**Kick-off: bridge coordinate measuring machine for small shops and colleges**

Our catalogue customers, mostly machine shops of five to thirty people and technical colleges, send their prismatic parts out for inspection. They want a motor-driven bridge coordinate measuring machine that stands beside the machine tools. We plan 150 a year.

What it must do:

- Measure 400 mm across, 500 mm front to rear and 400 mm in height, moving at 300 mm/s on each axis.
- Carry a 200 kg workpiece. Fixtures bolt to M8 threads on a 100 mm grid.
- Carry 1.5 kg of probing gear, on a probe head with a 14 mm shank.
- Keep the length error within 4 µm + L/200 (L in mm), tested to ISO 10360, from 18 to 30 °C.

Where it stands:

- Dust and coolant mist are normal. Most sites have no compressed air.
- Floor space is 1.25 m wide by 1.65 m deep, under a 2.5 m ceiling, with everything that sticks out included.
- Total mass stays below 1,000 kg, for ordinary workshop floors and hired lifting gear.
- The table top lies between 700 and 900 mm above the floor, for loading by hand or hoist.
- Supply is a 230 V socket, 800 W at most.

Safety:

- Students will use it. It needs an emergency stop at the front, to EN 60204-1, and live parts out of reach.
- A power cut must not let the vertical axis fall.

Cost: making one, assembly and calibration included, should cost no more than €25,000. That leaves room for a catalogue price that a small shop can finance. Spend where it buys accuracy, and save on variety.

Processes and suppliers are open. Please come back with a layout, the load cases and the risks you see.

**Design reasoning**

## What the brief loads and what it disturbs

Measuring forces are tiny. The design is set by the 200 kg workpiece, by moving masses, and by 10 K of warming above 20 °C. I estimate about 100 kg moving along Y, 45 kg along X, and 7.6 kg on the ram with full probing gear. To reach 300 mm/s within 30 mm takes 0.3² / (2 × 0.03) = 1.5 m/s².

## Moving the bridge, not the workpiece

| Choice | Option | Result |
|---|---|---|
| Y motion | moving table | 200 kg plus a 111 kg slab (547 × 700 × 100) needs 467 N, and the load changes with each part |
| | **moving bridge** | 150 N, always the same |
| Guides | air bearings | need a compressor at most sites |
| | **profile rails** | sealed and bought from stock |
| Drive | belt straight from the motor | Y load is about 500 times the rotor's inertia |
| | ball screws | three ground screws cost more |
| | **belt with 5:1 reduction** | about 20 times the rotor's inertia |
| Ram weight | held by its motor | 7.6 × 9.81 = 75 N of 90 N rated |
| | **counterweight** | leaves the motor for motion |

The cost aim decides for rails and for one belt drive repeated three times.

## A stone that the floor cannot twist

The granite is 880 × 1,170 × 275 mm, 640 kg, with its top at 800 mm. Ledges 155 mm lower carry the Y rails, so guides and covers lie below the work. Twenty bonded M8 inserts form the fixture grid.

Three rubber mounts support it, so an uneven floor cannot twist it. With the bridge forward and 200 kg centred over the front edge, the single front mount carries about 700 kg at rest; its pad is rated for 750. An emergency stop adds about 370 × 0.88 / 0.66 = 490 N, or 50 kg, so a full load must be centred at least 100 mm behind that edge. Two bolts stand 1 mm clear to catch tilting.

## A bridge that may grow

The right leg stands on a 400 mm saddle with two size 20 blocks, 260 mm apart. Their rail bears on a kerb and guides the bridge. The left leg has one block.

Over the 748 mm between rails, aluminium outgrows granite by about 0.13 mm in 10 K. A 1.5 mm spring-steel leaf under the left leg yields to this, yet stays stiff along Y.

The beam is a box about 102 × 180 mm with walls of 6 to 10 mm. At mid-span the carriage bends it 441 × 771³ / (48 × 69,000 × 1.87 × 10⁷) = 0.0033 mm, which repeats and can be mapped. Two steel rails on its front would bow it as it warms, so a 10 × 40 mm steel bar on its back opposes them.

## A ram that cannot run away

The 60 mm square ram carries two size 15 rails. They run in four blocks between the carriage's cheeks, 180 mm apart in height. The right cheek is the datum; shims under the left blocks are ground to fit.

A 7.2 kg steel weight balances the ram over two 1.5 mm ropes. The rope ends are rated 1.2 kN against 71 N, so either rope holds alone. The motor's 0.5 N·m brake holds 0.5 × 5 / 0.0159 = 157 N at the ram, twice its full weight.

## Force at each slide

One motor turn moves a slide 20 mm, so 300 mm/s needs 900 rpm from 3,000 rpm motors. Needs include 30 to 40 N allowed for seals and covers, still to be measured.

- **Y:** 100 × 1.5 + 40 = 190 N. Available: 230 N rated, 370 N peak.
- **X:** 45 × 1.5 + 40 = 108 N. Available: 180 N rated, 370 N peak.
- **Z:** 15 × 1.5 + 5 + 30 = 58 N. Available: 90 N rated, 270 N peak.

The short reduction belt, not the motor, limits Y: 0.8 N·m steadily and 1.3 N·m briefly. With 370 N in each run of the main belt, the upper 6000 bearing carries 740 × 37 / 18 = 1,520 N, against 1.96 kN static capacity.

## Measuring beside the work

Tape scales of 0.1 µm resolution sit on the granite's step, a milled beam rib and the ram's milled back. Temperature sensors on the same three bodies allow correction. The Y scale sits at the table's right edge, 429 mm from the probe's far left position. One arcsecond of bridge yaw there makes 2.1 µm, so yaw must be mapped.

## Making 150 a year

| Pieces | Material | Process and what it asks |
|---|---|---|
| Stand | S235 tube 60 × 4 | sawn, drilled, welded |
| Panels, troughs, housings | DC01 sheet | laser-cut, bent; inner radius one thickness |
| Moving covers, tray | 5052 sheet | the same, lighter |
| Saddle, legs, beam, column, ram | 6061-T6 | extruded; seats, ends and openings machined |
| Way strips | 6063-T6 | extruded, drilled |
| Carriage | A356 | sand-cast; 1.5° draft, 2.5 mm stock |
| Bulkheads, beam ends, tower top, carriage sides | 6061-T6 plate | laser-cut, drilled |
| Drive plates, clamps, brackets, ram cap and post | 6061-T6 | milled |
| Bearing housings, sheaves | 6061-T6 | turned, bearing seats in one chucking |
| Shafts | C45 | turned, seats ground |
| Leaf | spring steel | laser-cut from hardened strip |
| Counterweight, balance bar | S235 bar | sawn, drilled |

A carriage milled from solid would start as a 26 kg block and end near 6 kg, so casting wins.

Granite, rails, motors, belts, pulleys, bearings, scales, bellows, chains, probe and electrical units are bought.

## Cables, covers and stopping

Six cables leave the locked cabinet's rear and enter the rear housing. Power and signals follow 54 mm wide chains on Y and X; a 30 mm chain serves the ram. Bellows and sheet troughs cover the ways.

The front stop button opens two channels. The motors brake first, and power drops 0.3 s later. At 370 N the bridge needs 100 × 0.3² / (2 × 370) = 12 mm to stop.

## Building and servicing it

1. Weld the stand, fit the electrics, set the stone.
2. Fit Y rails, scale and drive, then saddle, legs and beam.
3. Fit X rails and drive, carriage, deck and Z drive.
4. Slide in the ram; grind its shims.
5. Hang chains, counterweight and sheaves; close the covers; fit the probe.
6. Map the geometric errors and test.

The main belts are tightened by jack screws, the short ones by sliding their motors. Bellows are held with hook-and-loop tape and come off for service.

## Check against the brief

- **Range 400 × 500 × 400 mm:** met; the stylus works from 23 to 423 mm above the table.
- **300 mm/s:** met by calculation on all axes.
- **200 kg workpiece:** met with its centre at least 100 mm behind the table's front edge; an emergency stop then brings the front pad to about 720 of its 750 kg.
- **M8 grid, 100 mm:** met, 4 × 5 inserts.
- **1.5 kg gear, 14 mm shank:** met; the flange is bored 14 mm, and the loaded ram needs 58 of 90 N.
- **4 µm + L/200, 18 to 30 °C:** to be tested, after an error budget that covers yaw and temperature.
- **No compressed air:** met.
- **Dust and mist:** to be tested. The cabinet's fan and air slots have no filter in the model yet; they need one first.
- **Floor space and height:** met with the cabinet door shut; 1,091 × 1,463 mm, 2,272 mm high over the screw heads. Opened square, the door makes the depth about 1,910 mm; the buyer must say whether service may use that room.
- **Mass:** met; about 900 kg estimated.
- **Table at 700 to 900 mm:** met, 800 mm.
- **230 V, 800 W:** met; at full speed and peak force the three slides take (370 + 370 + 270) × 0.3 = 303 W and the 24 V supply gives at most 108 W, which leaves 389 W for losses.
- **Emergency stop and live parts, EN 60204-1:** to be tested. The red button still lacks its yellow background, and the risk of a hand caught by the bridge at up to 370 N must be assessed before release.
- **No fall in a power cut:** met; 157 N holds against 75 N.
- **€25,000:** not costed; purchase prices, assembly and calibration have to be summed before release. Rails, common drives, bent covers and the cast carriage serve it.
- **150 a year:** the processes above suit it.

Trade-offs I accept:

- **One-sided Y drive.** With the carriage far left, its mass twists the bridge at peak acceleration with 45 × 3.7 × 0.477 = 79 N·m, about 300 N at each of the saddle's two guide blocks; the bridge's own mass adds to this. Points must be taken at steady speed.
- **Short overrun.** The buffers stand 10 mm past the travel, less than the 12 mm stop, so a full-speed overrun touches them. Even at peak force they give less than 6 mm, within the 8 mm that the switches allow.
- **Low features.** Anything below 23 mm needs a riser or a longer stylus.

design.py (build123d, millimetres) builds the pieces and their assembly, and ends with product, the parts list, where each made piece names the folder of its shop programs. Its other words: bodies: what moves as one, the first standing still; joins: how the copies of a body hold; joints: a tree, each at 0 in the pose drawn; after: joints that move first; holds_by: the pair that keeps a setting, or hand, or load; couples: gears, screws, belts and cables; followers: pushed along until they touch; cables: drawn only; order: each copy with the way it comes from, and how far; show: about six seconds of the product at work; slings: cloth or cord fast to two bodies; carries: the load of its use; yearly: how many are made in a year; spec: the ratings, loads, sizes and flows of such a product; drives: what moves each axis; tools: tool points with their payload. Part 1 of 5:

FILE: design.py
"""Shop-floor moving-bridge coordinate measuring machine, 400 x 500 x 400."""

import math
from contextlib import contextmanager
from functools import cache

from build123d import *


Y_RANGE, X_RANGE, Z_RANGE = (-340, 160), (-200, 200), (-334, 66)
OVERRUN = 10  # from the end of the travel to the buffer
SHEET = 1.5  # all covers; the inner bend radius is one thickness
# Panels and covers too long for the tumbler are brushed in the flat, before bending and coating; the edge break of 0.3 is not drawn
PLATE = 10  # bulkheads and beam end plates
SLIP = 1.5  # play in all where a cover slips over its plate; the plate bears on the sides that are screwed
MILL_STOCK = 1  # on the faces of an extrusion that are milled

# Stand
TUBE, TUBE_WALL, TUBE_R = 60, 4, 6
FRAME_X, FRAME_Y, FRAME_LOW, FRAME_TOP = 400, 492, 120, 462
POST_X, POST_Y, POST_H = FRAME_X - TUBE / 2, FRAME_Y - TUBE / 2, FRAME_TOP - FRAME_LOW
SIDE_RAIL_L, CROSS_RAIL_L = POST_Y - TUBE, 2 * POST_X - TUBE
PAD, PAD_T = 84, 20
FOOT_X, FOOT_Y = FRAME_X - PAD / 2, FRAME_Y - PAD / 2
FOOT_D, FOOT_H, FOOT_NECK, FOOT_STUD = 110, 28, 60, 160
PANEL_SCREW_Z = (FRAME_LOW + TUBE / 2, FRAME_TOP - TUBE / 2)
PANEL_TOP, PANEL_LIP = FRAME_TOP + 2 * SHEET, 40
BEARER_Y, MOUNT_X, LID_SCREW_X = 330, 280, 140
MOUNTS = [(-MOUNT_X, BEARER_Y), (MOUNT_X, BEARER_Y), (0, -BEARER_Y)]
ANTI_TILT = [(-MOUNT_X, -BEARER_Y), (MOUNT_X, -BEARER_Y)]
JACK_FLATS, JACK_HEAD, JACK_STUD, PIVOT_D, PIVOT_L, PIVOT_SEAT = 30, 8, 52, 12, 4, 3  # the jack turns under its cup on a greased pivot
CUP_D, CUP_T, CUSHION_D, CUSHION_T, CUSHION_SEAT = 86, 8, 80, 12, 2
JACK_RELIEF = (8, 4)  # radius and length of the thread's undercut
DOOR_W, DOOR_H, DOOR_DEEP, DOOR_Z, DOOR_RIM, PANE_T, PANE_LAP = 670, 256, 20, 313, 25, 4, 10
HINGE_X, HINGE_Y, HINGE_RISE, HINGE_L, HINGE_SCREWS = -337.5, -496.5, 80, 50, (-14, 14)
HINGE_POST_Y, HINGE_DOOR_Y = -POST_Y - HINGE_Y, 15  # screw rows behind the pin
LOCK_X, DOOR_STUD_X, PANE_NOTCH = 321, -323, (9, 26)  # a key opens the cabinet
LOCK_D, LOCK_FLATS, LOCK_L, LOCK_HEAD, LOCK_PLUG = 16, 13.5, 20, (19, 2), 11
LOCK_CAM, LOCK_GRIP, KEEPER = (30, 13, 2), 20.2, (38, 6, 9)  # keeper: the slot in the post, and its middle over the lock

# Electrics in the cabinet
SHELF_Z, SHELF_T, SHELF_X, SHELF_FRONT, SHELF_SCREW_X = FRAME_LOW + TUBE, 2, 332, -472, 220
CONTROLLER, CONTROLLER_AT = (440, 260, 150), (0, -325)
AMPLIFIER, AMPLIFIERS_AT = (50, 130, 110), [(120, 120), (200, 120), (280, 120)]
CONTACTOR, CONTACTORS_AT = (45, 75, 85), [(-105, 120), (-50, 120)]
CHOPPER, CHOPPER_AT = (100, 60, 50), (0, 290)
RELAY, RELAY_AT = (23, 100, 110), (30, 120)
EAR = 7  # from a case to the screws in its feet
DRIVE_SUPPLY, DRIVE_SUPPLY_AT, DRIVE_SUPPLY_SCREWS = (225, 124, 41), (-190, 280), (75, 25)
LOGIC_SUPPLY, LOGIC_SUPPLY_AT, LOGIC_SUPPLY_SCREWS = (129, 97, 30), (-230, 120), (52.5, 38.5)
TERMINAL_STEP = (14, 12)  # of both supplies: length, depth
CATCH_AT, CATCH_SCREW, CATCH_T = (290, -POST_Y), 16, 2.5
EARTH_AT, DOOR_EARTH_AT, PANEL_EARTH_AT, EARTH_NUT = (-280, 400), (-300, -400), (-220, 230), 4.8  # two on the plate, one on the rear panel; second nut over the first
INLET_AT, FAN_AT, SOCKETS_AT = (-280, 270), (-90, 310), [(60, 230), (100, 230), (140, 230)]
INLET_BODY, INLET_LEADS = (27, 47, 32), [(-6, -6, 7), (6, 8, 7), (6, -16, 3)]  # to both supplies and to earth: place, diameter
FAN, FAN_T, FAN_SCREW = 120, 25, 52.5
GROMMET_L, GROMMET_W, GROMMET_GRIP = 96, 34, 8
HARNESS_X, PLUG_L, CONNECTORS = 300, 64, {"Motor": 23, "Signal": 27}  # round connectors M23 and M27
HARNESS = {  # the cables to the machine: kind and height of the socket in the rear panel, lane under the rear housing, diameter
    "table": ("Signal", 394, 421, 8), "y": ("Motor", 358, 436, 11), "x": ("Motor", 322, 451, 11), "z": ("Motor", 286, 466, 11), "bridge": ("Signal", 250, 481, 11), "stop": ("Panel", 218, 494, 6),
}
BOARD_T, STANDOFF, BOARD_EDGE = 1.6, 10, 5
INTERFACE, INTERFACE_AT = (160, 100), (-200, -95)
INTERFACE_PLUGS = {"supply": (-62, 38), "brake": (-38, 38), "bridge": (0, 40), "table": (46, 40), "controller": (20, -40), "workpiece": (62, -40)}
JUNCTION = (90, 60)
JUNCTION_PLUGS = {"out": (0, 22), "in": (0, 8), "head 1": (-18, -7), "head 2": (18, -7), "limit 1": (-24, -22), "limit 2": (-8, -22), "heat": (8, -22), "probe": (24, -22)}

# Granite
STONE_X, STONE_Y, STONE_LOW, TABLE = 440, 585, 525, 800
TABLE_LEFT, TABLE_RIGHT = -318, 229
LEDGE, KERB_W, KERB_H = 645, 12, 3  # the master rail and its blocks each bear sideways on a kerb
TABLE_GRID, TABLE_INSERTS, TABLE_MIDDLE = 100, (4, 5), -140  # M8 fixture inserts
LIFT_X, LIFT_Z = (-198, 112), 663  # these inserts tie the stone to its transport frame; it is lifted from below
INSERTS = {5: (10, 20), 8: (14, 20), 16: (24, 40)}  # thread: outside, length
INSERT_GROOVE = (2, 0.6)  # width, depth
BOND = 0.1  # glue line round an insert

# Troughs and housings
COVER_TOP = TABLE - 1
STRIP_H, STRIP_LIP, STRIP_SHELF, STRIP_WALL, STRIP_SCREW_Z = 52, 52, 24, 3, 756
WAY_L, WAY_SCREW_PITCH, WAY_SCREWS = 2 * STONE_Y - 1, 260, 5
LEFT_WALL, LEFT_LIP, LEFT_SCREW_X, LEFT_TROUGH_T = -466, -444, -420, 3
RIGHT_WALL, RIGHT_LIP, RIGHT_SCREW_X = 502, 414, 420
Y_BELLOWS_Z, Y_BELLOWS_H, Y_PLEATS, CLOTH = 776, 19, 24, 1
RUNNER_W, RUNNER_H, TAB_L, TAB_H, TAB_SCREW = 18, 26, 24, 20, 14  # the bellows' shelf, whose end tabs tie the trough's wall to the bulkheads
TAB_Z = Y_BELLOWS_Z - RUNNER_H + TAB_H / 2
LEFT_TAB_AT, RIGHT_TAB_AT = (LEFT_WALL + LEFT_TROUGH_T + TAB_SCREW, TAB_Z), (RIGHT_WALL - SHEET - TAB_SCREW, TAB_Z)
LEFT_BELLOWS_X, RIGHT_BELLOWS_X = (-461, -325), (236, 497)
CAP_W, CAP_H, CAP_DEEP, CAP_X = 200, 165, 27, -367
CAP_Z, CAP_SCREW_X = TABLE - CAP_H / 2, 60
LEFT_BULKHEAD_SCREWS = [(-293, 680), (-293, 770)]
HOUSING_W, HOUSING_H, HOUSING_X, FRONT_DEEP, REAR_DEEP = 350, 275, 345, 62, 155
HOUSING_Z, HOUSING_SCREW_X, HOUSING_SCREW_Z = TABLE - HOUSING_H / 2, (-130, 40), (-90, 90)
RIGHT_BULKHEAD_SCREWS = [(200, 560), (200, 770), (390, 560)]
TABLE_BOARD_AT, HARNESS_ENTRY = (300, 570), (458, 643)
ENTRY_X, ENTRY_Z, ENTRY_DEEP, ENTRY_H, ENTRY_LAP, ENTRY_SCREWS = (398, 516), 527, 82, 25, 5, [(425, 543), (490, 543)]  # the cables' entry stays when the housing comes off
NOSE_W, NOSE_X, NOSE_OUT, NOSE_TOP, NOSE_KNEE, NOSE_LOW = 212, 279, 76, TABLE - 3, 656, 587
STOP_BUTTON_AT = (432, 681)
RESET_AT, RESET_D, RESET_DEEP, RESET_TRAVEL = (-620, 740), 19, 37, 2.5  # in the right side of the front housing
BUTTON_D, BUTTON_COLLAR, BUTTON_HEAD, BUTTON_RISE, BUTTON_DEEP, BUTTON_TRAVEL = 22, (29.5, 11), (40, 19), 39, 47, 5

# Profile rails: rail width, height, waist, screw, counterbore depth; block height, gap, width, length, steel length, hole pitches, thread depth
RAIL_20 = dict(w=20, h=17.5, waist=14.6, screw=5, sink=8.5, top=30, gap=4.6, wide=44, long=77.5, steel=50.5, along=36, across=32, deep=6)
RAIL_15 = dict(w=15, h=15, waist=11, screw=4, sink=5.3, top=28, gap=4.3, wide=34, long=61.4, steel=39.4, along=26, across=26, deep=5)
RAIL_PITCH = 60
Y_RAIL_L, X_RAIL_L, Z_RAIL_L = 900, 700, 680

# Bridge
RIGHT_RAIL_X, LEFT_RAIL_X, BLOCK_TOP = 360, -388, LEDGE + RAIL_20["top"]
SADDLE_W, SADDLE_H, SADDLE_L, SADDLE_Y, SADDLE_WALLS = 96, 127, 400, 93, (8, 11, 14)  # sides, floor, roof
Y_BLOCK_SPAN, SADDLE_END_T, SADDLE_END_SCREWS = 260, 10, [(x, z) for x in (-41, 41) for z in (7, 119)]
SADDLE_REACH, SADDLE_DOWELS, SADDLE_LEAD = SADDLE_L / 2 + SADDLE_END_T, [(0, -165), (0, 180)], (116, 738)
FOOT_PLATE_L, FOOT_PLATE_T, FOOT_PLATE_SCREWS = 420, 15, [(x, y) for x in (-28, 28) for y in (-165, 180)]
RIGHT_LEG, RIGHT_LEG_AT, RIGHT_PORTS, RIGHT_DOWELS = (154, 256), (365, 122), (63, 114), [(-66, -40), (66, -40)]
LEFT_LEG, LEFT_LEG_AT, LEFT_PORTS = (68, 173), (-406, 92), (22, 74)
RIGHT_LEG_WALL, LEFT_LEG_WALL = 6, 5
RIGHT_LEG_LOW, LEFT_LEG_LOW, LEG_TOP = BLOCK_TOP + SADDLE_H + FOOT_PLATE_T, 770, 1348
LEG_CAP_T, LEG_PAD_T, LEG_PAD_Y = 20, 4, (80, 155)
RISER_LOW, RISER_HIGH, RISER = (360, 95), (365, 205), (56, 52)  # cable ways at the right leg's ends
LEAF_L, LEAF_T, LEAF_LOW, LEAF_HIGH, LEAF_GRIP, LEAF_PITCH = 100, 1.5, 692, 752, 18, 36
SHOE_T, SHOE_RIB, LEG_SHOE_T, BAR_T = 11, 11, 15, 5
DOWEL, DOWEL_L, PRESS = 8, 24, 0.02  # a pressed pin's hole is reamed so much under size
DOWEL_SLOT, LEAD_HOLE = 12, 19  # the second of two dowels stands in a slot; a read head's plug passes the holes of its lead

# Beam
BEAM_X, BEAM_FRONT, BEAM_BACK, BEAM_LOW, BEAM_H = 462, 70, 170, 1372, 180
BEAM_Y, BEAM_SHOULDER, BEAM_WALL = (BEAM_FRONT + BEAM_BACK) / 2, 2, 8
BEAM_PORTS = [(y, z) for y in (82, 159) for z in (BEAM_LOW + 13, BEAM_LOW + BEAM_H - 11)]
BEAM_SCREWS = [(x, BEAM_Y + y) for x in (-424, -388, 325, 405) for y in (-18, 18)]
BEAM_DOWELS = [(LEFT_LEG_AT[0], BEAM_Y), (RIGHT_LEG_AT[0], BEAM_Y)]
X_RAIL_Z, X_BLOCK_X, SCALE_RIB_Z, SCALE_RIB = (1403, 1535), 100, 1490, (14, 6)
BALANCE_BAR, BALANCE_BAR_Z = (10, 40), 1449  # steel on the beam's back against the rails on its front, so that warmth doesn't bow it
TRAY_T, TRAY_FRONT, TRAY_BACK, TRAY_Z, TRAY_LIP = 2, -10, 380, LEG_TOP + LEG_CAP_T, 17
TRAY_SCREWS = [(LEFT_LEG_AT[0], 40), (LEFT_LEG_AT[0], 62), (320, 40), (410, 40), (312, 200), (418, 200)]
BRIDGE_BOARD_AT = (380, 325)
END_W, END_H, END_Y, END_Z, LEFT_END_DEEP, RIGHT_END_DEEP = 430, 260, 200, 1483, 25, 142
END_SCREW_Y, END_SCREW_Z = (-150, 150), (-90, 90)  # from above and from behind
X_BELLOWS_Y, X_BELLOWS_Z, X_PLEATS, X_PLEAT_DEEP = (-9, 378), (1386, 1603), 14, 18

# Carriage and tower
CARRIAGE_BACK = BEAM_FRONT - RAIL_15["top"]
CARRIAGE_X, CARRIAGE_T, CARRIAGE_LOW, WING_TOP, CHEEK_LOW, CHEEK_TOP = 134, 20, 1376, 1578, 1390, 1695
CHEEK_T, CHEEK_TIP, CHEEK_SEAT, CAST_DRAFT, CAST_STOCK, SCREW_GRIP = 14, -68, 2, 1.5, 2.5, 12
CHEEK_SHOULDER, SHIM_T, SHIM_STOCK = 1.5, 2.2, 2.5  # the right cheek is the datum; the left blocks lie on shims that are ground to suit the ram
DATUM_PINS = [(x, X_RAIL_Z[0] + RAIL_15["wide"] / 2 + DOWEL / 2) for x in (-X_BLOCK_X, X_BLOCK_X)]  # they rest on the lower X blocks
DECK_X, DECK_BACK, DECK_LOW, DECK_T, DECK_SCREW_X, DECK_SIDE_Y = 135, 354, 1556, 16, (-100, -30, 30, 100), (70, 200, 330)
DECK_TOP, CARRIAGE_BOARD_AT = DECK_LOW + DECK_T, (-78, 315)
SIDE_T, SIDE_FRONT, SIDE_OPEN = 8, -24, (18, DECK_BACK)
HOOD_X, HOOD_TOP, HOOD_LOW, HOOD_KNEE, HOOD_BACK, HOOD_SHOULDER = DECK_X + SIDE_T + SHEET, 1688, 1369, 330, 385, 1636
HOOD_TOP_SCREW_Y, HOOD_BACK_SCREW_Z = (30, 290), (1420, 1600)
FACE_X, FACE_Y, FACET_Y = 50, -88, -26  # flat front, and where the facets meet the hood's sides
FACET_SLOPE = (FACET_Y - FACE_Y) / (HOOD_X - FACE_X)
TOWER_X, TOWER_BACK, TOWER_TOP, TOWER_TOP_T = 100, 268, 2266, 8
TOWER_SCREW_Y, TOWER_FOOT_Y, TOWER_FOOT, TOWER_BACK_SCREW_X = (-42, 100, 220), (70, 230), 24, 25
FLOOR_T, FLOOR_BACK, FLOOR_SCREW_Y, FACET_SCREW_X = 20, -13, (-50, -28), 90
COLUMN_FACE, COLUMN_Y, COLUMN_WALL, COLUMN_DEEP = -49, (CARRIAGE_BACK + 1, 261), 8, 42
COLUMN_PORTS = [(COLUMN_FACE - x, y) for x in (19, COLUMN_DEEP - 8) for y in (COLUMN_Y[0] + 8, COLUMN_Y[1] - 8)]
COLUMN_H = TOWER_TOP - TOWER_TOP_T - DECK_TOP
STAY, STAY_AT = 20, (36, 252)

# Ram and probe
RAM, RAM_WALL, RAM_Y, RAM_END, RAM_TOP, RAM_PORT = 60, 6, -48, 1335, 2092, 22
RAM_SHOULDER = (1.5, 3)  # height and width of the datum edge along each rail
FLANGE_T, SHANK_D, SHANK_L = 16, 14, 28
Z_RAIL_LOW, Z_BLOCK_Z, CHEEK_X = 1372, (1480, 1660), RAM / 2 + RAIL_15["top"]
RAM_CAP_T, RAM_POST_X, RAM_POST_Y, RAM_POST_H, RAM_POST_SCREW_X = 12, (-22, 51), (48, 78), 112, (-8, 20)
HEAD, HEAD_NECK, HEAD_NECK_H, HEAD_H, PROBE_D, PROBE_H, STYLUS_L, BALL = 68, 50, 13, 67, 66, 58, 40, 10

# Counterweight, as heavy as the ram; each of its two ropes carries it alone
WEIGHT, WEIGHT_AT, WEIGHT_ROD_Y = (40, 130, 185), (75, 113, 1655), 50
ROD_D, ROD_SEAT, WEIGHT_BORE, BUSH_D, BUSH_L = 10, 8, 12, 14, 10
ROD_L = COLUMN_H + ROD_SEAT
ROPE_D, ROPE_PITCH, ROPE_END_H, ROPE_STUD = 1.5, 10, 14, 10
SHEAVE_D, SHEAVE_RIM, SHEAVE_W, SHEAVE_GROOVE, SHEAVE_Z = 60, 64, 18, 2, 2225  # the tower top, 1 over the rims, keeps the ropes in their grooves
SHEAVE_BAR, SHEAVE_BAR_FACE, SHEAVE_BAR_SCREW = (148, 15, 45), 11, 40
ROPE_SPAN = math.hypot(WEIGHT_AT[0], WEIGHT_AT[1] - RAM_Y)
ROPE_FRAME = Location(Plane((0, RAM_Y, 0), (WEIGHT_AT[0], WEIGHT_AT[1] - RAM_Y, 0), (0, 0, 1)))  # x runs from the ram to the weight

# Belt drives, alike on all axes. x runs from the return pulley to the drive pulley, z stands on the seat.
MAIN_PITCH, MAIN_TEETH, MAIN_W, MAIN_Z, BELT_BACK = 5, 20, 15, 49, 17
FIRST_PITCH, PINION_TEETH, WHEEL_TEETH, FIRST_TEETH, FIRST_W, FIRST_Z = 3, 16, 80, 106, 9, -10.35
TOOTH_5M, TOOTH_3M = (0.57, 1.9, 1.45, 0.9), (0.38, 1.1, 0.85, 0.5)  # HTD: land under the pitch line, depth, half widths at root and tip
MOTOR_OFFSET = 81.18  # gives the short belt its 106 teeth
DRIVE_T, DRIVE_W, DRIVE_NOSE, DRIVE_TAIL, DRIVE_END, TAKE_UP, SLACK = 10, 56, 30, -130, 34, 4, 8  # with so much slack the belt goes over the flanges
DRIVE_SCREWS = [(x, 0) for x in (-118, -96, -74)]  # a driver reaches them between the belt's runs
BEARING_D, BEARING_BORE, BEARING_W, BEARING_GAP = 26, 10, 8, 10  # 6000-2RS
BEARING_SEAT = BEARING_BORE + 0.005  # k5
BARREL_D, BARREL_L, BARREL_FLANGE, BARREL_PILOT, BARREL_SCREW, BARREL_MOUTH = 36, 30, 6, 2, 16, 22
PILOT_RELIEF = 0.3  # the pilot ends so far short of its recess's floor: the housing seats on its flange alone
BEARING_Z = (DRIVE_T - BARREL_PILOT, DRIVE_T - BARREL_PILOT + BEARING_W + BEARING_GAP)
SHAFT_TOP, SHAFT_LOW, SHAFT_COLLAR, SHAFT_FLAT, FLAT_L = 67, -25, 13, 4.5, 12
MAIN_FACE, FIRST_FACE, PULLEY_HUB, WHEEL_HUB, HUB_L = (17, 1.5), (10.3, 1.2), 23, 26, 8  # between the flanges, and a flange
PINION_HUBS = {8: (14, 7, 3), 14: (24, 22, 4)}  # bore: hub, its length, set screw
SMALL_MOTOR, LARGE_MOTOR = (40, 30, 46, 4, 8, 25), (60, 50, 70, 5, 14, 30)  # flange, pilot, bolt circle, thread, shaft and its length
MOTORS = {"y": LARGE_MOTOR, "x": LARGE_MOTOR, "z": SMALL_MOTOR}
MOTOR_L, MOTOR_SIDE, SPACER_T = {"y": 112, "x": 100, "z": 128}, {"y": -1, "x": 1, "z": 1}, 20
MOTOR_TURN, SOCKET_TURN = {"y": 0, "x": 0, "z": 45}, {"y": 270, "x": 180, "z": 45}  # the Z motor stands on a corner, so that the short belt covers none of its screws
MOTOR_SOCKET = (20, 24, 15)  # diameter, reach beyond the case, distance from the motor's end
JACK_BLOCK, JACK_BLOCK_X, JACK_BLOCK_SCREW = (16, 44, 12), -148, 14
CLAMP_L, CLAMP_H, CLAMP_SCREWS = 40, 18.5, [(-12, -8.5), (12, -8.5)]
TONGUE_L, TONGUE_W, TONGUE_T, TONGUE_FACE, TONGUE_SCREW, TONGUE_FLOOR = 110, 32, 8, 35, 48, (14, 7.5)  # rigid along the travel; across it the free belt yields
SLIDE_FACE = BELT_BACK + TONGUE_FACE
DRIVES = {
    "y": Location(Plane((RIGHT_RAIL_X - SADDLE_W / 2 - SLIDE_FACE, 643, LEDGE), (0, 1, 0), (0, 0, 1))),
    "x": Location(Plane((520, BEAM_BACK, DECK_LOW - SLIDE_FACE), (1, 0, 0), (0, 1, 0))),
    "z": Location(Plane((COLUMN_FACE, RAM_POST_Y[1] + SLIDE_FACE, 1625), (0, 0, -1), (1, 0, 0))),
}
CENTRES, COUPLING_X = {"y": 1285, "x": 920, "z": 550}, {"y": -550, "x": -520, "z": -410}

# End stops. x points at the slide, z stands on the seat.
# Buffer: diameter, length, thread, stud. The small one gives 250 N/mm, the large one 500; at full speed and peak force each is squeezed less than 6.
SMALL_STOP = dict(long=40, span=(-20, 20), high=48, rise=38, screws=[(-28, -12), (-28, 12)], buffer=(20, 15, 6, 18), buffer_y=-9, switch_y=9)
LARGE_STOP = dict(long=70, span=(-40, 22), high=74, rise=52, screws=[(x, y) for x in (-28, -56) for y in (-14, 14)], buffer=(40, 30, 8, 23), buffer_y=0, switch_y=-30)
STOP_SIZES, STOP_WALL, STOP_BASE, BUFFER_SQUEEZE = {"y": LARGE_STOP, "x": SMALL_STOP, "z": SMALL_STOP}, 12, 12, 8  # the switch allows so much squeeze
STOP_GAP = {axis: OVERRUN + stop["buffer"][1] for axis, stop in STOP_SIZES.items()}
SWITCH_NOSE, SWITCH_TAIL, SWITCH_GAP = 6, 34, 25  # from the switch's seat: both ends of its body, and the end of the travel
PLUNGER_D, PLUNGER_L, PLUNGER_PRESS = 4, 30, 1.5  # pressed so far at the end of the travel
PLUNGER_TRAVEL = PLUNGER_PRESS + OVERRUN + BUFFER_SQUEEZE + 0.5
STOP_Y, STOP_Z = 64, 1445
STOPS = {
    "y": [Location(Plane((RIGHT_RAIL_X, SADDLE_Y + end + s * (SADDLE_REACH + STOP_GAP["y"]), LEDGE), (0, -s, 0), (0, 0, 1))) for s, end in zip((-1, 1), Y_RANGE)],
    "x": [Location(Plane((end + s * (CARRIAGE_X + STOP_GAP["x"]), BEAM_FRONT - BEAM_SHOULDER, STOP_Z), (-s, 0, 0), (0, -1, 0))) for s, end in zip((-1, 1), X_RANGE)],
    "z": [Location(Plane((COLUMN_FACE, STOP_Y, z + end + s * STOP_GAP["z"]), (0, 0, -s), (1, 0, 0))) for s, end, z in zip((-1, 1), Z_RANGE, (RAM_TOP - RAM_POST_H, RAM_TOP + RAM_CAP_T))],
}

# Read heads and scales. x lies along the scale, y looks at it, z stands on the seat.
READ_HEAD, READ_SCREW, READ_SINK, READ_GAP = (36, 12, 14), 9, 3.5, 1
BRACKET_L, BRACKET_T, BRACKET_STEM, BRACKET_SCREW, BRACKET_LONG = 70, 6, 30, 26, 49.5  # Z
BRACKET_SHORT, SHORT_BRACKET_L, SHORT_BRACKET_SCREW, X_HEAD_X = 10, 50, 19, 105  # X: it is set from the carriage's front
HEAD_ARM_T, HEAD_ARM_H, HEAD_ARM_SCREWS = 8, 12, (-82, -98)  # Y: it is set from the trough's front end
SETTING_HOLE, SENSOR = 5.5, (8, 20, 6)  # for M4, to set a head's gap; the temperature sensors
SCALE_W, SCALE_T, SCALE_SPARE = 8, 0.3, 60
READ_SIGHT = READ_HEAD[1] / 2 + READ_GAP
READERS = {
    "y": Location(Plane((TABLE_RIGHT + READ_SIGHT, SADDLE_Y - SADDLE_REACH - HEAD_ARM_T / 2, 722), (0, 1, 0), (0, 0, 1))),
    "x": Location(Plane((X_HEAD_X, CARRIAGE_BACK, SCALE_RIB_Z - READ_SIGHT), (-1, 0, 0), (0, 1, 0))),
    "z": Location(Plane((CHEEK_X - CHEEK_SHOULDER, RAM_Y + RAM / 2 + READ_SIGHT, 1570), (0, 0, -1), (-1, 0, 0))),
}

# Energy chains: width, height, span over both runs, fixed run, moving run
Y_CHAIN, X_CHAIN, Z_CHAIN = (54, 22, 190, 130, 220), (54, 22, DECK_LOW - TRAY_Z - TRAY_T, 145, 145), (30, 16, STAY_AT[1] - STAY / 2 - RAM_POST_Y[1], 66, 200)
CHAIN_EAR, CHAIN_PIN = 16, 6
Y_CHAIN_X, Y_LOOP, X_CHAIN_Y, X_LOOP, Z_LOOP = 470, -180, 312, -145, RAM_TOP - Z_CHAIN[4]
CHAIN_SCREWS, CHAIN_END, CHAIN_END_T, CHAIN_LINK, CHAIN_WALL, ARM_T, ARM_H = (10, 26), 34, 4, 30, 1.5, 3, 45

# ISO metric threads: pitch, clearance hole, counterbore
THREADS = {3: (0.5, 3.4, 6.5), 4: (0.7, 4.5, 8), 5: (0.8, 5.5, 10), 6: (1, 6.6, 11), 8: (1.25, 9, 15), 10: (1.5, 11, 18), 16: (2, 17.5, 26), 20: (2.5, 22, 33)}
CAP_HEADS = {3: (5.5, 2.5), 4: (7, 3), 5: (8.5, 4), 6: (10, 5), 8: (13, 6), 10: (16, 8)}  # ISO 4762: head, key
BUTTON_HEADS = {3: (5.7, 1.65, 2), 4: (7.6, 2.2, 2.5), 5: (9.5, 2.75, 3)}  # ISO 7380: head, height, key
WASHERS = {4: (9, 0.8), 5: (10, 1), 6: (12, 1.6)}  # ISO 7089: outside, thickness
CLINCH_NUTS = {3: (4.2, 6.3, 1.5), 4: (5.4, 7.9, 2)}  # hole in the sheet, body and its height
FACES = {"+z": (0, 0, 0), "-z": (180, 0, 0), "+x": (0, 90, 0), "-x": (0, -90, 0), "+y": (-90, 0, 0), "-y": (90, 0, 0)}
UP, DOWN, CUT = (Align.CENTER, Align.CENTER, Align.MIN), (Align.CENTER, Align.CENTER, Align.MAX), Mode.SUBTRACT


# Patterns


def both(size, middle=0):
    return (middle - size, middle + size)


def row(pitch, count, middle=0):
    return [middle + pitch * (k - (count - 1) / 2) for k in range(count)]


def grid(first, second):
    return [(a, b) for a in first for b in second]


def less(spots, origin):
    """Spots, measured from another origin."""
    return [tuple(a - b for a, b in zip(spot, origin)) for spot in spots]


def on(face, level, spots):
    """Seats on a flat face, each with its z pointing out of the material; spots give the other two coordinates in the order x, y, z."""
    k = "xyz".index(face[1])
    return [Location((*spot[:k], level, *spot[k:]), FACES[face]) for spot in spots]


def within(frame, seats):
    return [frame * seat for seat in seats]


def lifted(seats, height):
    return [seat * Pos(0, 0, height) for seat in seats]


def point(frame, x=0, y=0, z=0):
    return tuple((frame * Pos(x, y, z)).position)


def rail_holes(length):
    return row(RAIL_PITCH, (length - 14) // RAIL_PITCH + 1)


def block_holes(rail):
    return grid(both(rail["along"] / 2), both(rail["across"] / 2))


def board_holes(size, middle=(0, 0)):
    return grid(both(size[0] / 2 - BOARD_EDGE, middle[0]), both(size[1] / 2 - BOARD_EDGE, middle[1]))


def feet_holes(case, middle=(0, 0)):
    return grid([middle[0]], both(case[1] / 2 + EAR, middle[1]))


def motor_holes(motor, y=0, turn=0):
    return [(spot.position.X, y + spot.position.Y) for spot in PolarLocations(motor[2] / 2, 4, 45 + turn).local_locations]


def set_screw_seats(height, reach, flat=0):
    """A quarter turn apart; the first stands over the shaft's flat, which is so deep."""
    return on("+x", reach - flat, [(0, height)]) + on("+y", reach, [(0, height)])


def return_end(axis):
    return DRIVES[axis] * Pos(-CENTRES[axis], 0, 0) * Rot(0, 0, 180)


def coupling(axis):
    """On the belt's back: y points at the slide, z along the pulleys' axes."""
    return DRIVES[axis] * Pos(COUPLING_X[axis], -BELT_BACK, MAIN_Z) * Rot(0, 0, 180)


def tongue_seats(axis):
    return within(coupling(axis), on("-y", TONGUE_FACE, grid(both(TONGUE_SCREW), [0])))


def bracket_seats(axis):
    """On the slide's face, pointing at the read head's bracket."""
    if axis == "y":
        return within(READERS[axis], on("-x", HEAD_ARM_T / 2, grid(HEAD_ARM_SCREWS, [-HEAD_ARM_H / 2])))
    return within(READERS[axis], on("+z", 0, grid(both(SHORT_BRACKET_SCREW if axis == "x" else BRACKET_SCREW), [0])))


def rope_spots(run):
    """Both ropes, so far from the ram's axis toward the weight."""
    return [point(ROPE_FRAME, run, y)[:2] for y in both(ROPE_PITCH / 2)]


def rod_spots():
    return grid([WEIGHT_AT[0]], both(WEIGHT_ROD_Y, WEIGHT_AT[1]))


def jack_block_seats(axis):
    return within(return_end(axis), on("+z", 0, grid([JACK_BLOCK_X], both(JACK_BLOCK_SCREW))))


def drive_seats(axis):
    """The M5 threads for drive plate, tension plate, jack block and end stops."""
    plates = [seat for end in (DRIVES[axis], return_end(axis)) for seat in within(end, on("+z", 0, DRIVE_SCREWS))]
    return plates + jack_block_seats(axis) + [seat for stop in STOPS[axis] for seat in within(stop, on("+z", 0, STOP_SIZES[axis]["screws"]))]


def chain_screws(loop, run):
    return [loop + run - s for s in CHAIN_SCREWS]


def facet_y(x):
    return FACE_Y + FACET_SLOPE * (abs(x) - FACE_X)


def facet_seat(side, z):
    return Location(Plane((side * FACET_SCREW_X, facet_y(FACET_SCREW_X), z), z_dir=(side * FACET_SLOPE, -1, 0)))


def stone_seats():
    """Where the granite carries an insert, by thread."""
    way = row(WAY_SCREW_PITCH, WAY_SCREWS)
    small = on("+z", LEDGE, grid((LEFT_RAIL_X, RIGHT_RAIL_X), rail_holes(Y_RAIL_L)) + grid([LEFT_SCREW_X], way)) + drive_seats("y")
    small += on("-x", TABLE_LEFT, grid(way, [STRIP_SCREW_Z])) + on("+x", TABLE_RIGHT, grid(way, [STRIP_SCREW_Z])) + on("-z", STONE_LOW, grid([RIGHT_SCREW_X], way))
    ends = lambda spots: on("-y", -STONE_Y, spots) + on("+y", STONE_Y, spots)
    table = grid(row(TABLE_GRID, TABLE_INSERTS[0]), row(TABLE_GRID, TABLE_INSERTS[1], TABLE_MIDDLE))
    return {5: small + ends(LEFT_BULKHEAD_SCREWS + RIGHT_BULKHEAD_SCREWS), 8: on("+z", TABLE, table), 16: ends(grid(LIFT_X, [LIFT_Z]))}


# Features


def block(x, y, z, mode=Mode.ADD):
    """A box between the two values of x, of y and of z."""
    with Locations(tuple(sum(span) / 2 for span in (x, y, z))):
        Box(*(abs(span[1] - span[0]) for span in (x, y, z)), mode=mode)


def drill(seats, d, depth):
    with Locations(*seats):
        Cylinder(d / 2, depth, align=DOWN, mode=CUT)


def clear(seats, thread, depth, sink=0):
    drill(seats, THREADS[thread][1], depth)
    if sink:
        drill(seats, THREADS[thread][2], sink)


def tap(seats, thread, depth, blind=False):
    drill(seats, thread, depth)
    if blind:
        drill(seats, round(thread - THREADS[thread][0] + 0.01, 1), depth + 3 * THREADS[thread][0])


def window(seats, width, height, radius, depth):
    """A rounded opening, width along each seat's x; with a radius of half its height it is a slot."""
    with BuildSketch(mode=Mode.PRIVATE) as shape:
        if 2 * radius < min(width, height):
            RectangleRounded(width, height, radius)
        else:
            SlotOverall(max(width, height), min(width, height), rotation=0 if width > height else 90)
    for seat in seats:
        extrude(seat * shape.sketch, amount=-depth, mode=CUT)


def outline(points):
    """A polygon; a third number rounds that corner."""
    with BuildSketch() as shape:
        Polygon(*(p[:2] for p in points), align=None)
        for x, y, radius in (p for p in points if len(p) == 3):
            fillet(shape.vertices().sort_by_distance((x, y, 0))[0], radius)
    return shape.sketch


def prism(shape, axis, span, mode=Mode.ADD):
    """A sketch in the other two coordinates, in the order x, y, z, drawn along the axis."""
    plane = {"x": Plane.YZ.offset(span[0]), "y": Plane.XZ.offset(-span[0]), "z": Plane.XY.offset(span[0])}[axis]
    extrude(plane * shape, amount=span[1] - span[0], dir=[float(axis == a) for a in "xyz"], mode=mode)


def turned(profile):
    """Radius and height, revolved about z."""
    revolve(Plane.XZ * outline(profile), Axis.Z)


def hexagon(flats, span):
    with BuildSketch(mode=Mode.PRIVATE) as shape:
        RegularPolygon(flats / 2, 6, major_radius=False)
    prism(shape.sketch, "z", span)


def bent(points, t=SHEET):
    """The section of a bent sheet that lies to the left of the line through the points."""
    ways = [(Vector(*b) - Vector(*a)).normalized() for a, b in zip(points, points[1:])]
    near, far = [], []
    for k, point in enumerate(points):
        a, b = ways[max(k - 1, 0)], ways[min(k, len(ways) - 1)]
        turn, across = a.cross(b).Z, (a + b) * (t / (1 + a.dot(b)))
        radii = [(), ()] if abs(turn) < 1e-6 else [(2 * t,), (t,)] if turn > 0 else [(t,), (2 * t,)]
        near.append((*point, *radii[0]))
        far.append((point[0] - across.Y, point[1] + across.X, *radii[1]))
    return outline(near + far[::-1])


def pan(width, height, deep):
    """A sheet on z = 0 with four flanges bent up, corner to corner."""
    for axis, across, along in (("y", width, height), ("x", height, width)):
        prism(bent([(-across / 2, deep), (-across / 2, 0), (across / 2, 0), (across / 2, deep)]), axis, both(along / 2 - 2 * SHEET))
        for side in (-1, 1):
            spans = [(side * across / 2, side * (across / 2 - SHEET)), both(along / 2 - SHEET - 0.2)]
            block(*(spans if axis == "y" else spans[::-1]), (2 * SHEET, deep))


def ported(width, height, wall, ports, boss, outside=None):
    """The section of a hollow extrusion with a boss round each screw port; ports are (x, y, hole), and a boss without a hole is drilled later."""
    with BuildSketch() as room:
        RectangleRounded(width - 2 * wall, height - 2 * wall, 2)
        for x, y, _ in ports:
            with Locations((x, y)):
                RectangleRounded(boss, boss, boss / 3, mode=CUT)
    with BuildSketch() as shape:
        if outside:
            add(outside)
        else:
            RectangleRounded(width, height, 2)
        add(room.faces().sort_by(SortBy.AREA)[-1], mode=CUT)
        for x, y, hole in (port for port in ports if port[2]):
            with Locations((x, y)):
                Circle(hole / 2, mode=CUT)
    return shape.sketch


def tube(length):
    with BuildSketch(mode=Mode.PRIVATE) as shape:
        RectangleRounded(TUBE, TUBE, TUBE_R)
        RectangleRounded(TUBE - 2 * TUBE_WALL, TUBE - 2 * TUBE_WALL, TUBE_R - TUBE_WALL, mode=CUT)
    extrude(shape.sketch, amount=length)


# Stand


def make_post():
    with BuildPart() as post:
        tube(POST_H)
        for face in ("+x", "+y"):
            tap(on(face, TUBE / 2, grid([0], [z - FRAME_LOW for z in PANEL_SCREW_Z])), 4, TUBE_WALL)
    return post.part


def make_hinge_post():
    with BuildPart() as post:
        add(make_post())
        tap(on("-x", -TUBE / 2, [(0, z + s - FRAME_LOW) for z in both(HINGE_RISE, DOOR_Z) for s in HINGE_SCREWS]), 4, TUBE_WALL)
    return post.part


def make_lock_post():
    high, wide, rise = KEEPER
    with BuildPart() as post:
        add(make_post())
        window(on("-y", -TUBE / 2, [(TUBE / 2 + SHEET - LOCK_GRIP + 0.2 - wide / 2, DOOR_Z + rise - FRAME_LOW)]), wide, high, wide / 2, TUBE_WALL)  # for the lock's cam
    return post.part


def make_side_rail():
    with BuildPart() as rail:
        tube(SIDE_RAIL_L)
        drill(on("+y", TUBE / 2, [(0, SIDE_RAIL_L / 2)]), 5.5, TUBE_WALL)  # vent for welding
    return rail.part


def make_cross_rail():
    with BuildPart() as rail:
        tube(CROSS_RAIL_L)
        tap(on("+y", TUBE / 2, grid([0], both(SHELF_SCREW_X, CROSS_RAIL_L / 2))), 4, TUBE_WALL)
        tap(on("+y", TUBE / 2, grid([0], both(CATCH_SCREW, CATCH_AT[0] + CROSS_RAIL_L / 2))), 3, TUBE_WALL)  # door catch, used on the front rail
    return rail.part


def make_bearer():
    with BuildPart() as bearer:
        tube(CROSS_RAIL_L)
        clear(on("+y", TUBE / 2, grid([0], row(MOUNT_X, 3, CROSS_RAIL_L / 2))), 20, TUBE_WALL)
        tap(on("+y", TUBE / 2, grid([0], both(LID_SCREW_X, CROSS_RAIL_L / 2))), 4, TUBE_WALL)
    return bearer.part


def make_thread_pad():
    with BuildPart() as pad:
        with BuildSketch():
            RectangleRounded(PAD, PAD, 3)
        extrude(amount=PAD_T)
        tap(on("+z", PAD_T, [(0, 0)]), 20, PAD_T)
    return pad.part


def make_jack_screw():
    (relief, undercut), tip = JACK_RELIEF, -JACK_HEAD - JACK_STUD
    with BuildPart() as jack:
        hexagon(JACK_FLATS, (-JACK_HEAD, 0))
        turned([(0, -JACK_HEAD), (relief, -JACK_HEAD), (relief, -JACK_HEAD - undercut), (10, -JACK_HEAD - undercut), (10, tip + 2), (relief, tip), (0, tip)])
        drill(on("+z", 0, [(0, 0)]), PIVOT_D, PIVOT_SEAT)
    return jack.part


def make_cushion_cup():
    r, seat, pivot, tip = CUP_D / 2, CUSHION_D / 2 + 0.2, PIVOT_D / 2 - 0.1, -CUP_T - PIVOT_L
    with BuildPart() as cup:
        turned([(0, -CUSHION_SEAT), (seat, -CUSHION_SEAT), (seat, 0), (r - 0.5, 0), (r, -0.5), (r, 1 - CUP_T), (r - 1, -CUP_T), (pivot, -CUP_T), (pivot, tip + 0.5), (pivot - 0.5, tip), (0, tip)])
    return cup.part


def panel(width, lip_width):
    """Its outer face lies at y = -SHEET, its lip over the lid."""
    prism(bent([(PANEL_LIP, PANEL_TOP - FRAME_LOW), (-SHEET, PANEL_TOP - FRAME_LOW), (-SHEET, 0)]), "x", both(lip_width / 2))
    block(both(width / 2), (-SHEET, 0), (0, POST_H))


def make_side_panel():
    with BuildPart() as side:
        panel(2 * FRAME_Y, 2 * FRAME_Y)
        clear(on("-y", -SHEET, grid(row(POST_Y, 3), [z - FRAME_LOW for z in PANEL_SCREW_Z])), 4, SHEET)
    return side.part


def end_panel():
    panel(2 * (FRAME_X + SHEET), 2 * (FRAME_X - PANEL_LIP - 1))
    clear(on("-y", -SHEET, grid(both(POST_X), [z - FRAME_LOW for z in PANEL_SCREW_Z])), 4, SHEET)


def make_front_panel():
    with BuildPart() as front:
        end_panel()
        window(on("-y", -SHEET, [(0, DOOR_Z - FRAME_LOW)]), DOOR_W + 12, DOOR_H + 6, 2, SHEET)
    return front.part


def harness_spots(*kinds):
    return [(HARNESS_X, z) for kind, z, _, _ in HARNESS.values() if kind in kinds]


def make_rear_panel():
    seats = lambda spots: on("-y", -SHEET, [(-x, z - FRAME_LOW) for x, z in spots])
    with BuildPart() as rear:
        end_panel()
        window(seats([INLET_AT]), 27.5, 47.5, 1.5, SHEET)  # IEC C14 inlet with switch
        drill(seats(grid(both(20, INLET_AT[0]), [INLET_AT[1]])), CLINCH_NUTS[3][0], SHEET)
        clear(seats(grid(both(FAN_SCREW, FAN_AT[0]), both(FAN_SCREW, FAN_AT[1])) + [PANEL_EARTH_AT]), 4, SHEET)
        for rise in row(10, 11):
            window(seats([(FAN_AT[0], FAN_AT[1] + rise)]), round(2 * math.sqrt((FAN / 2 - 3) ** 2 - rise**2)), 6, 3, SHEET)  # finger guard
        window(seats(grid((70, 180), row(12, 8, 340))), 90, 6, 3, SHEET)  # air inlet
        drill(seats(SOCKETS_AT + harness_spots("Panel")), 16.2, SHEET)
        drill(seats(harness_spots(*CONNECTORS)), 20.2, SHEET)
    return rear.part


def make_cabinet_lid():
    with BuildPart() as lid:
        with BuildSketch():
            RectangleRounded(2 * FRAME_X - 6, 2 * FRAME_Y - 6, 3)
        extrude(amount=SHEET)
        window(on("+z", SHEET, MOUNTS + ANTI_TILT), PAD + 16, PAD + 16, 5, SHEET)
        clear(on("+z", SHEET, grid(both(LID_SCREW_X), both(BEARER_Y))), 4, SHEET)
    return lid.part


def make_door_frame():
    with BuildPart() as door:
        pan(DOOR_W, DOOR_H, DOOR_DEEP)
        window(on("+z", SHEET, [(0, 0)]), DOOR_W - 2 * DOOR_RIM, DOOR_H - 2 * DOOR_RIM, 3, SHEET)
        clear(on("-x", -DOOR_W / 2, [(y + s, HINGE_Y + HINGE_DOOR_Y + FRAME_Y + SHEET) for y in both(HINGE_RISE) for s in HINGE_SCREWS]), 3, SHEET)
        with BuildSketch():
            with Locations((LOCK_X, 0)):
                Circle(LOCK_D / 2 + 0.1)
                Rectangle(2 * LOCK_D, LOCK_FLATS + 0.2, mode=Mode.INTERSECT)  # cam lock 16
        extrude(amount=SHEET, mode=CUT)
    return door.part


def make_door_pane():
    wide = DOOR_W - 2 * (DOOR_RIM - PANE_LAP)
    with BuildPart() as pane:
        with BuildSketch():
            RectangleRounded(wide, DOOR_H - 2 * (DOOR_RIM - PANE_LAP), 5)
            with Locations(*grid(both(wide / 2), [0])):
                RectangleRounded(2 * PANE_NOTCH[0], PANE_NOTCH[1], 4, mode=CUT)  # for the lock's nut and the earth stud
        extrude(amount=PANE_T)
    return pane.part


def controller_holes():
    return grid(both(CONTROLLER[0] / 2 + EAR, CONTROLLER_AT[0]), both(75, CONTROLLER_AT[1]))


def case_holes():
    return controller_holes() + [s for case, spots in ((CONTACTOR, CONTACTORS_AT), (RELAY, [RELAY_AT]), (CHOPPER, [CHOPPER_AT]), (AMPLIFIER, AMPLIFIERS_AT)) for at in spots for s in feet_holes(case, at)]


def supply_holes(screws, middle=(0, 0)):
    return grid(both(screws[0], middle[0]), both(screws[1], middle[1]))


def make_electronics_plate():
    top = lambda spots: on("+z", SHELF_T, spots)
    with BuildPart() as plate:
        prism(bent([(-SHELF_X, 20), (-SHELF_X, 0), (SHELF_X, 0), (SHELF_X, 20)], SHELF_T), "y", (SHELF_FRONT, FRAME_Y - 4))
        clear(top(grid(both(SHELF_SCREW_X), (0, POST_Y)) + [EARTH_AT, DOOR_EARTH_AT]), 4, SHELF_T)
        clear(top(grid(both(CATCH_SCREW, CATCH_AT[0]), [CATCH_AT[1]])), 3, SHELF_T)
        drill(top(case_holes()), CLINCH_NUTS[4][0], SHELF_T)
        drill(top(board_holes(INTERFACE, INTERFACE_AT)), CLINCH_NUTS[3][0], SHELF_T)
        clear(top(supply_holes(DRIVE_SUPPLY_SCREWS, DRIVE_SUPPLY_AT)), 4, SHELF_T)
        clear(top(supply_holes(LOGIC_SUPPLY_SCREWS, LOGIC_SUPPLY_AT)), 3, SHELF_T)
    return plate.part


def board(size):
    with BuildPart() as blank:
        with BuildSketch():
            Rectangle(*size)
        extrude(amount=BOARD_T)
        drill(on("+z", BOARD_T, board_holes(size)), 3.2, BOARD_T)
    return blank.part


def make_interface_board():
    return board(INTERFACE)


def make_junction_board():
    return board(JUNCTION)


# Table


def insert_grooves(length):
    return (-0.35 * length, -0.65 * length)


def insert(thread):
    """A bush with two grooves that key it to the epoxy."""
    d, length = INSERTS[thread]
    r, bore, half, root = d / 2, thread / 2, INSERT_GROOVE[0] / 2, d / 2 - INSERT_GROOVE[1]
    grooves = [p for z in insert_grooves(length) for p in ((r, z + half), (root, z + half), (root, z - half), (r, z - half))]
    with BuildPart() as bush:
        turned([(bore, 0), (r, 0), *grooves, (r, 0.5 - length), (r - 0.5, -length), (bore, -length)])
    return bush.part


def make_rail_insert():
    return insert(5)


def make_table_insert():
    return insert(8)


def make_lifting_insert():
    return insert(16)


def way_strip_section():
    """x from the granite's step, z from the top: lip, and shelf for the bellows."""
    w, shelf = STRIP_WALL, Y_BELLOWS_Z - COVER_TOP
    return outline([(0, 0), (0, -STRIP_H), (w, -STRIP_H), (w, shelf - w, 1), (STRIP_SHELF, shelf - w), (STRIP_SHELF, shelf), (w, shelf, 1), (w, -w, 1), (STRIP_LIP, -w), (STRIP_LIP, 0)])


def make_way_strip():
    with BuildPart() as strip:
        prism(way_strip_section(), "y", both(WAY_L / 2))
        clear(on("+x", STRIP_WALL, grid(row(WAY_SCREW_PITCH, WAY_SCREWS), [STRIP_SCREW_Z - COVER_TOP])), 5, STRIP_WALL)
    return strip.part


def make_left_trough():
    high, screw = COVER_TOP - LEDGE, LEFT_SCREW_X - LEFT_WALL
    with BuildPart() as trough:
        prism(bent([(LEFT_LIP - LEFT_WALL, high), (0, high), (0, 0), (screw + 8, 0)], LEFT_TROUGH_T), "y", both(WAY_L / 2))
        clear(on("+z", LEFT_TROUGH_T, grid([screw], row(WAY_SCREW_PITCH, WAY_SCREWS))), 5, LEFT_TROUGH_T)
    return trough.part


def make_right_trough():
    high, screw = COVER_TOP - STONE_LOW, RIGHT_SCREW_X - RIGHT_WALL
    with BuildPart() as trough:
        prism(bent([(screw - 12, -SHEET), (0, -SHEET), (0, high), (RIGHT_LIP - RIGHT_WALL, high)]), "y", both(WAY_L / 2))
        clear(on("+z", 0, grid([screw], row(WAY_SCREW_PITCH, WAY_SCREWS))), 5, SHEET)
        clear(on("+z", 0, grid([Y_CHAIN_X - RIGHT_WALL], chain_screws(Y_LOOP, Y_CHAIN[3]))), 4, SHEET)
    return trough.part


def tab_seats():
    """On the inner faces of a bellows shelf's end tabs."""
    spot = [(TAB_SCREW, TAB_Z - Y_BELLOWS_Z)]
    return on("+y", SHEET - STONE_Y, spot) + on("-y", STONE_Y - SHEET, spot)


def make_bellows_shelf():
    with BuildPart() as shelf:
        prism(bent([(RUNNER_W, 0), (0, 0), (0, -RUNNER_H)]), "y", both(STONE_Y - 5))
        prism(bent([(TAB_L, STONE_Y), (0, STONE_Y), (0, -STONE_Y), (TAB_L, -STONE_Y)]), "z", (-RUNNER_H, TAB_H - RUNNER_H))
        drill(tab_seats(), CLINCH_NUTS[4][0], SHEET)
    return shelf.part


def bulkhead(width, height, bears):
    """The plate that a cover of this size slips over, upright about y = 0; bears: the sides in x and z on which it touches the cover."""
    with BuildSketch(mode=Mode.PRIVATE) as shape:
        with Locations(tuple(side * SLIP / 2 for side in bears)):
            RectangleRounded(width - 2 * SHEET - SLIP, height - 2 * SHEET - SLIP, 2)
    prism(shape.sketch, "y", both(PLATE / 2))


def make_left_bulkhead():
    with BuildPart() as plate:
        bulkhead(CAP_W, CAP_H, (0, -1))
        clear(on("+y", PLATE / 2, less(LEFT_BULKHEAD_SCREWS, (CAP_X, CAP_Z))), 5, PLATE)
        clear(on("+y", PLATE / 2, less([LEFT_TAB_AT], (CAP_X, CAP_Z))), 4, PLATE)
        tap(on("-z", SHEET - CAP_H / 2, grid(both(CAP_SCREW_X), [0])), 4, 10, blind=True)
    return plate.part

def make_right_bulkhead():
    face = lambda spots: on("+y", PLATE / 2, less(spots, (HOUSING_X, HOUSING_Z)))
    with BuildPart() as plate:
        bulkhead(HOUSING_W, HOUSING_H, (1, -1))
        window(face([(DRIVES["y"].position.X, LEDGE + 35)]), DRIVE_W + 10, 80, 5, PLATE)  # drive plate and belt
        window(face([(HARNESS_ENTRY[0], LEDGE - 5)]), 88, 168, 5, PLATE)  # cables
        clear(face(RIGHT_BULKHEAD_SCREWS), 5, PLATE)
        clear(face([RIGHT_TAB_AT]), 4, PLATE)
        tap(face(board_holes(JUNCTION, TABLE_BOARD_AT)), 3, PLATE)
        tap(face(ENTRY_SCREWS), 4, PLATE)
        tap(on("-z", SHEET - HOUSING_H / 2, grid(HOUSING_SCREW_X, [0])), 4, 10, blind=True)
        tap(on("+x", HOUSING_W / 2 - SHEET, grid([0], HOUSING_SCREW_Z[1:])), 4, 10, blind=True)
    return plate.part


def make_end_cap():
    with BuildPart() as cap:
        pan(CAP_W, CAP_H, CAP_DEEP)
        clear(on("+y", CAP_H / 2, grid(both(CAP_SCREW_X), [CAP_DEEP - PLATE / 2])), 4, SHEET)
    return cap.part


def housing(deep, down):
    """down: the way along y in which the floor lies."""
    pan(HOUSING_W, HOUSING_H, deep)
    clear(on("+y" if down > 0 else "-y", down * HOUSING_H / 2, grid(HOUSING_SCREW_X, [deep - PLATE / 2])), 4, SHEET)
    clear(on("+x", HOUSING_W / 2, [(-down * HOUSING_SCREW_Z[1], deep - PLATE / 2)]), 4, SHEET)


def make_front_housing():
    face = lambda x, z: on("+z", SHEET, [(x - HOUSING_X, HOUSING_Z - z)])
    with BuildPart() as cover:
        housing(FRONT_DEEP, 1)
        window(face(NOSE_X, (NOSE_TOP + NOSE_LOW) / 2), NOSE_W - 30, NOSE_TOP - NOSE_LOW - 30, 8, SHEET)  # the return pulley reaches into the nose
        drill(face(*STOP_BUTTON_AT), 22.3, SHEET)  # 22 mm push button
        drill(on("+x", HOUSING_W / 2, [(HOUSING_Z - RESET_AT[1], RESET_AT[0] + STONE_Y + FRONT_DEEP)]), RESET_D + 0.2, SHEET)
    return cover.part


def make_rear_housing():
    notch = REAR_DEEP - PLATE - ENTRY_DEEP + ENTRY_LAP
    with BuildPart() as cover:
        housing(REAR_DEEP, -1)
        block((ENTRY_X[0] + ENTRY_LAP - HOUSING_X, HOUSING_W / 2), (-HOUSING_H / 2, SHEET - HOUSING_H / 2), (notch, REAR_DEEP), CUT)  # open round the cables' entry
    return cover.part


ENTRY_AT = Pos(0, STONE_Y + PLATE, ENTRY_Z)


def make_entry_plate():
    here = ENTRY_AT.inverse()
    with BuildPart() as plate:
        prism(bent([(0, ENTRY_H), (0, 0), (ENTRY_DEEP, 0)]), "x", ENTRY_X)
        window(within(here, on("-z", ENTRY_Z, [HARNESS_ENTRY])), GROMMET_L, GROMMET_W, GROMMET_W / 2, SHEET)
        clear(within(here, on("-y", STONE_Y + PLATE, ENTRY_SCREWS)), 4, SHEET)
    return plate.part


def make_nose():
    """Origin on the housing's face, at the nose's top."""
    knee, low, half, gap = NOSE_KNEE - NOSE_TOP, NOSE_LOW - NOSE_TOP, NOSE_W / 2, SHEET + 0.2
    slope, bend = (knee - low) / NOSE_OUT, 2 * SHEET
    section = bent([(0, 0), (-NOSE_OUT, 0), (-NOSE_OUT, knee), (-1.2, low + 1.2 * slope)])
    inset, ahead = gap * math.hypot(1, slope), Vector(1, -slope).normalized()
    notch = [Vector(-NOSE_OUT, knee) + ahead * 2 * bend + Vector(-ahead.Y, ahead.X) * rise for rise in (bend, -1)]
    relief = outline([(-NOSE_OUT, 0), (bend - NOSE_OUT, 0), (bend - NOSE_OUT, knee + bend), *[(p.X, p.Y) for p in notch], (-NOSE_OUT, notch[1].Y)])
    with BuildPart() as nose:
        prism(section, "x", both(half - gap))
        for side in (-1, 1):
            prism(relief, "x", sorted((side * (half - bend), side * half)), CUT)
        prism(bent([(-half, bend - NOSE_OUT + 1), (-half, -NOSE_OUT), (half, -NOSE_OUT), (half, bend - NOSE_OUT + 1)]), "z", (knee + bend, -bend))
        cheek = outline([(bend - NOSE_OUT, -gap), (bend - NOSE_OUT, knee - bend * slope + inset), (0, low + inset), (0, -gap)])
        for span in ((-half, SHEET - half), (half - SHEET, half)):
            prism(cheek, "x", span)
    return nose.part


# Bridge


def saddle_section():
    """As extruded, with stock on the blocks' seat, on their kerb and on the roof."""
    (side, floor, roof), half, kerb, s = SADDLE_WALLS, SADDLE_W / 2, RAIL_20["wide"] / 2, MILL_STOCK
    with BuildSketch() as shape:
        add(outline([(-half, -s), (kerb - s, -s), (kerb - s, -KERB_H), (kerb + KERB_W, -KERB_H), (kerb + KERB_W, 0), (half, 0), (half, SADDLE_H + s), (-half, SADDLE_H + s)]))
        with Locations((0, (SADDLE_H + floor - roof) / 2)):
            RectangleRounded(SADDLE_W - 2 * side, SADDLE_H - floor - roof, 3, mode=CUT)
    return shape.sketch


SADDLE_AT = Pos(RIGHT_RAIL_X, SADDLE_Y, BLOCK_TOP)
SADDLE_SCREWS = [(b, y + a) for y in both(Y_BLOCK_SPAN / 2) for a, b in block_holes(RAIL_20)]
ARM_AT = Pos(RIGHT_RAIL_X + SADDLE_W / 2, Y_LOOP + Y_CHAIN[4] - sum(CHAIN_SCREWS) / 2, STONE_LOW + Y_CHAIN[2])
ARM_SCREWS = grid(both(12), [ARM_H - 12])


def make_saddle():
    side, floor, roof = SADDLE_WALLS
    here, riser, long = SADDLE_AT.inverse(), RISER_LOW[1] - SADDLE_Y, both(SADDLE_L / 2)
    flank = lambda face, spots: on(face, SADDLE_W / 2 * (1 if face == "+x" else -1), less(spots, (SADDLE_Y, BLOCK_TOP)))
    with BuildPart() as saddle:
        prism(saddle_section(), "y", long)
        block((-SADDLE_W / 2, RAIL_20["wide"] / 2), long, (-KERB_H, 0), CUT)  # seat of the blocks
        block(both(SADDLE_W / 2), long, (SADDLE_H, SADDLE_H + MILL_STOCK), CUT)  # seat of the foot plate
        clear(on("-z", 0, SADDLE_SCREWS), 5, floor)
        drill(on("+z", SADDLE_H, SADDLE_SCREWS), 11, roof)  # for the driver
        tap(on("+z", SADDLE_H, FOOT_PLATE_SCREWS), 8, roof)
        drill(on("+z", SADDLE_H, SADDLE_DOWELS), DOWEL - PRESS, roof)
        window(on("+z", SADDLE_H, [(0, riser)]), *RISER, 9, roof)
        window(on("+x", SADDLE_W / 2, [(riser, 44)]), 60, 56, 9, side)  # cables from the chain
        drill(flank("-x", [SADDLE_LEAD]), LEAD_HOLE, side)
        drill(flank("+x", grid((0, WAY_SCREW_PITCH), [STRIP_SCREW_Z])), 11, SADDLE_W)  # for the driver, to the way strip's screws
        tap(within(here, tongue_seats("y")), 5, side)
        tap(within(here * ARM_AT, on("+x", 0, ARM_SCREWS)), 5, side)
        tap(on("-y", long[0], SADDLE_END_SCREWS) + on("+y", long[1], SADDLE_END_SCREWS), 5, 14, blind=True)
    return saddle.part


SADDLE_ENDS = [SADDLE_AT * Rot(0, 0, turn) * Pos(0, -SADDLE_L / 2, 0) for turn in (0, 180)]


def make_saddle_end():
    """It meets the buffer and the limit switch, and draws the bellows; the front one carries the read head's arm."""
    with BuildPart() as end:
        block(both(SADDLE_W / 2), (-SADDLE_END_T, 0), (-KERB_H, SADDLE_H))
        clear(on("-y", -SADDLE_END_T, SADDLE_END_SCREWS), 5, SADDLE_END_T, 5.5)
        tap(within(SADDLE_ENDS[0].inverse(), bracket_seats("y")), 4, SADDLE_END_T)
    return end.part


def make_chain_arm():
    reach = Y_CHAIN_X - ARM_AT.position.X
    with BuildPart() as arm:
        prism(bent([(0, ARM_H), (0, 0), (reach + 20, 0)], ARM_T), "y", both(22))
        clear(on("+x", ARM_T, ARM_SCREWS), 5, ARM_T)
        clear(on("+z", ARM_T, grid([reach], both((CHAIN_SCREWS[1] - CHAIN_SCREWS[0]) / 2))), 4, ARM_T)
    return arm.part


RIGHT_PORT_SPOTS, LEFT_PORT_SPOTS = grid(*map(both, RIGHT_PORTS)), grid(*map(both, LEFT_PORTS))


def dowel_seats(seats, depth):
    """A reamed hole for the first dowel, and for the second a slot along its seat's x."""
    drill(seats[:1], DOWEL, depth)
    window(seats[1:], DOWEL_SLOT, DOWEL, DOWEL / 2, depth)
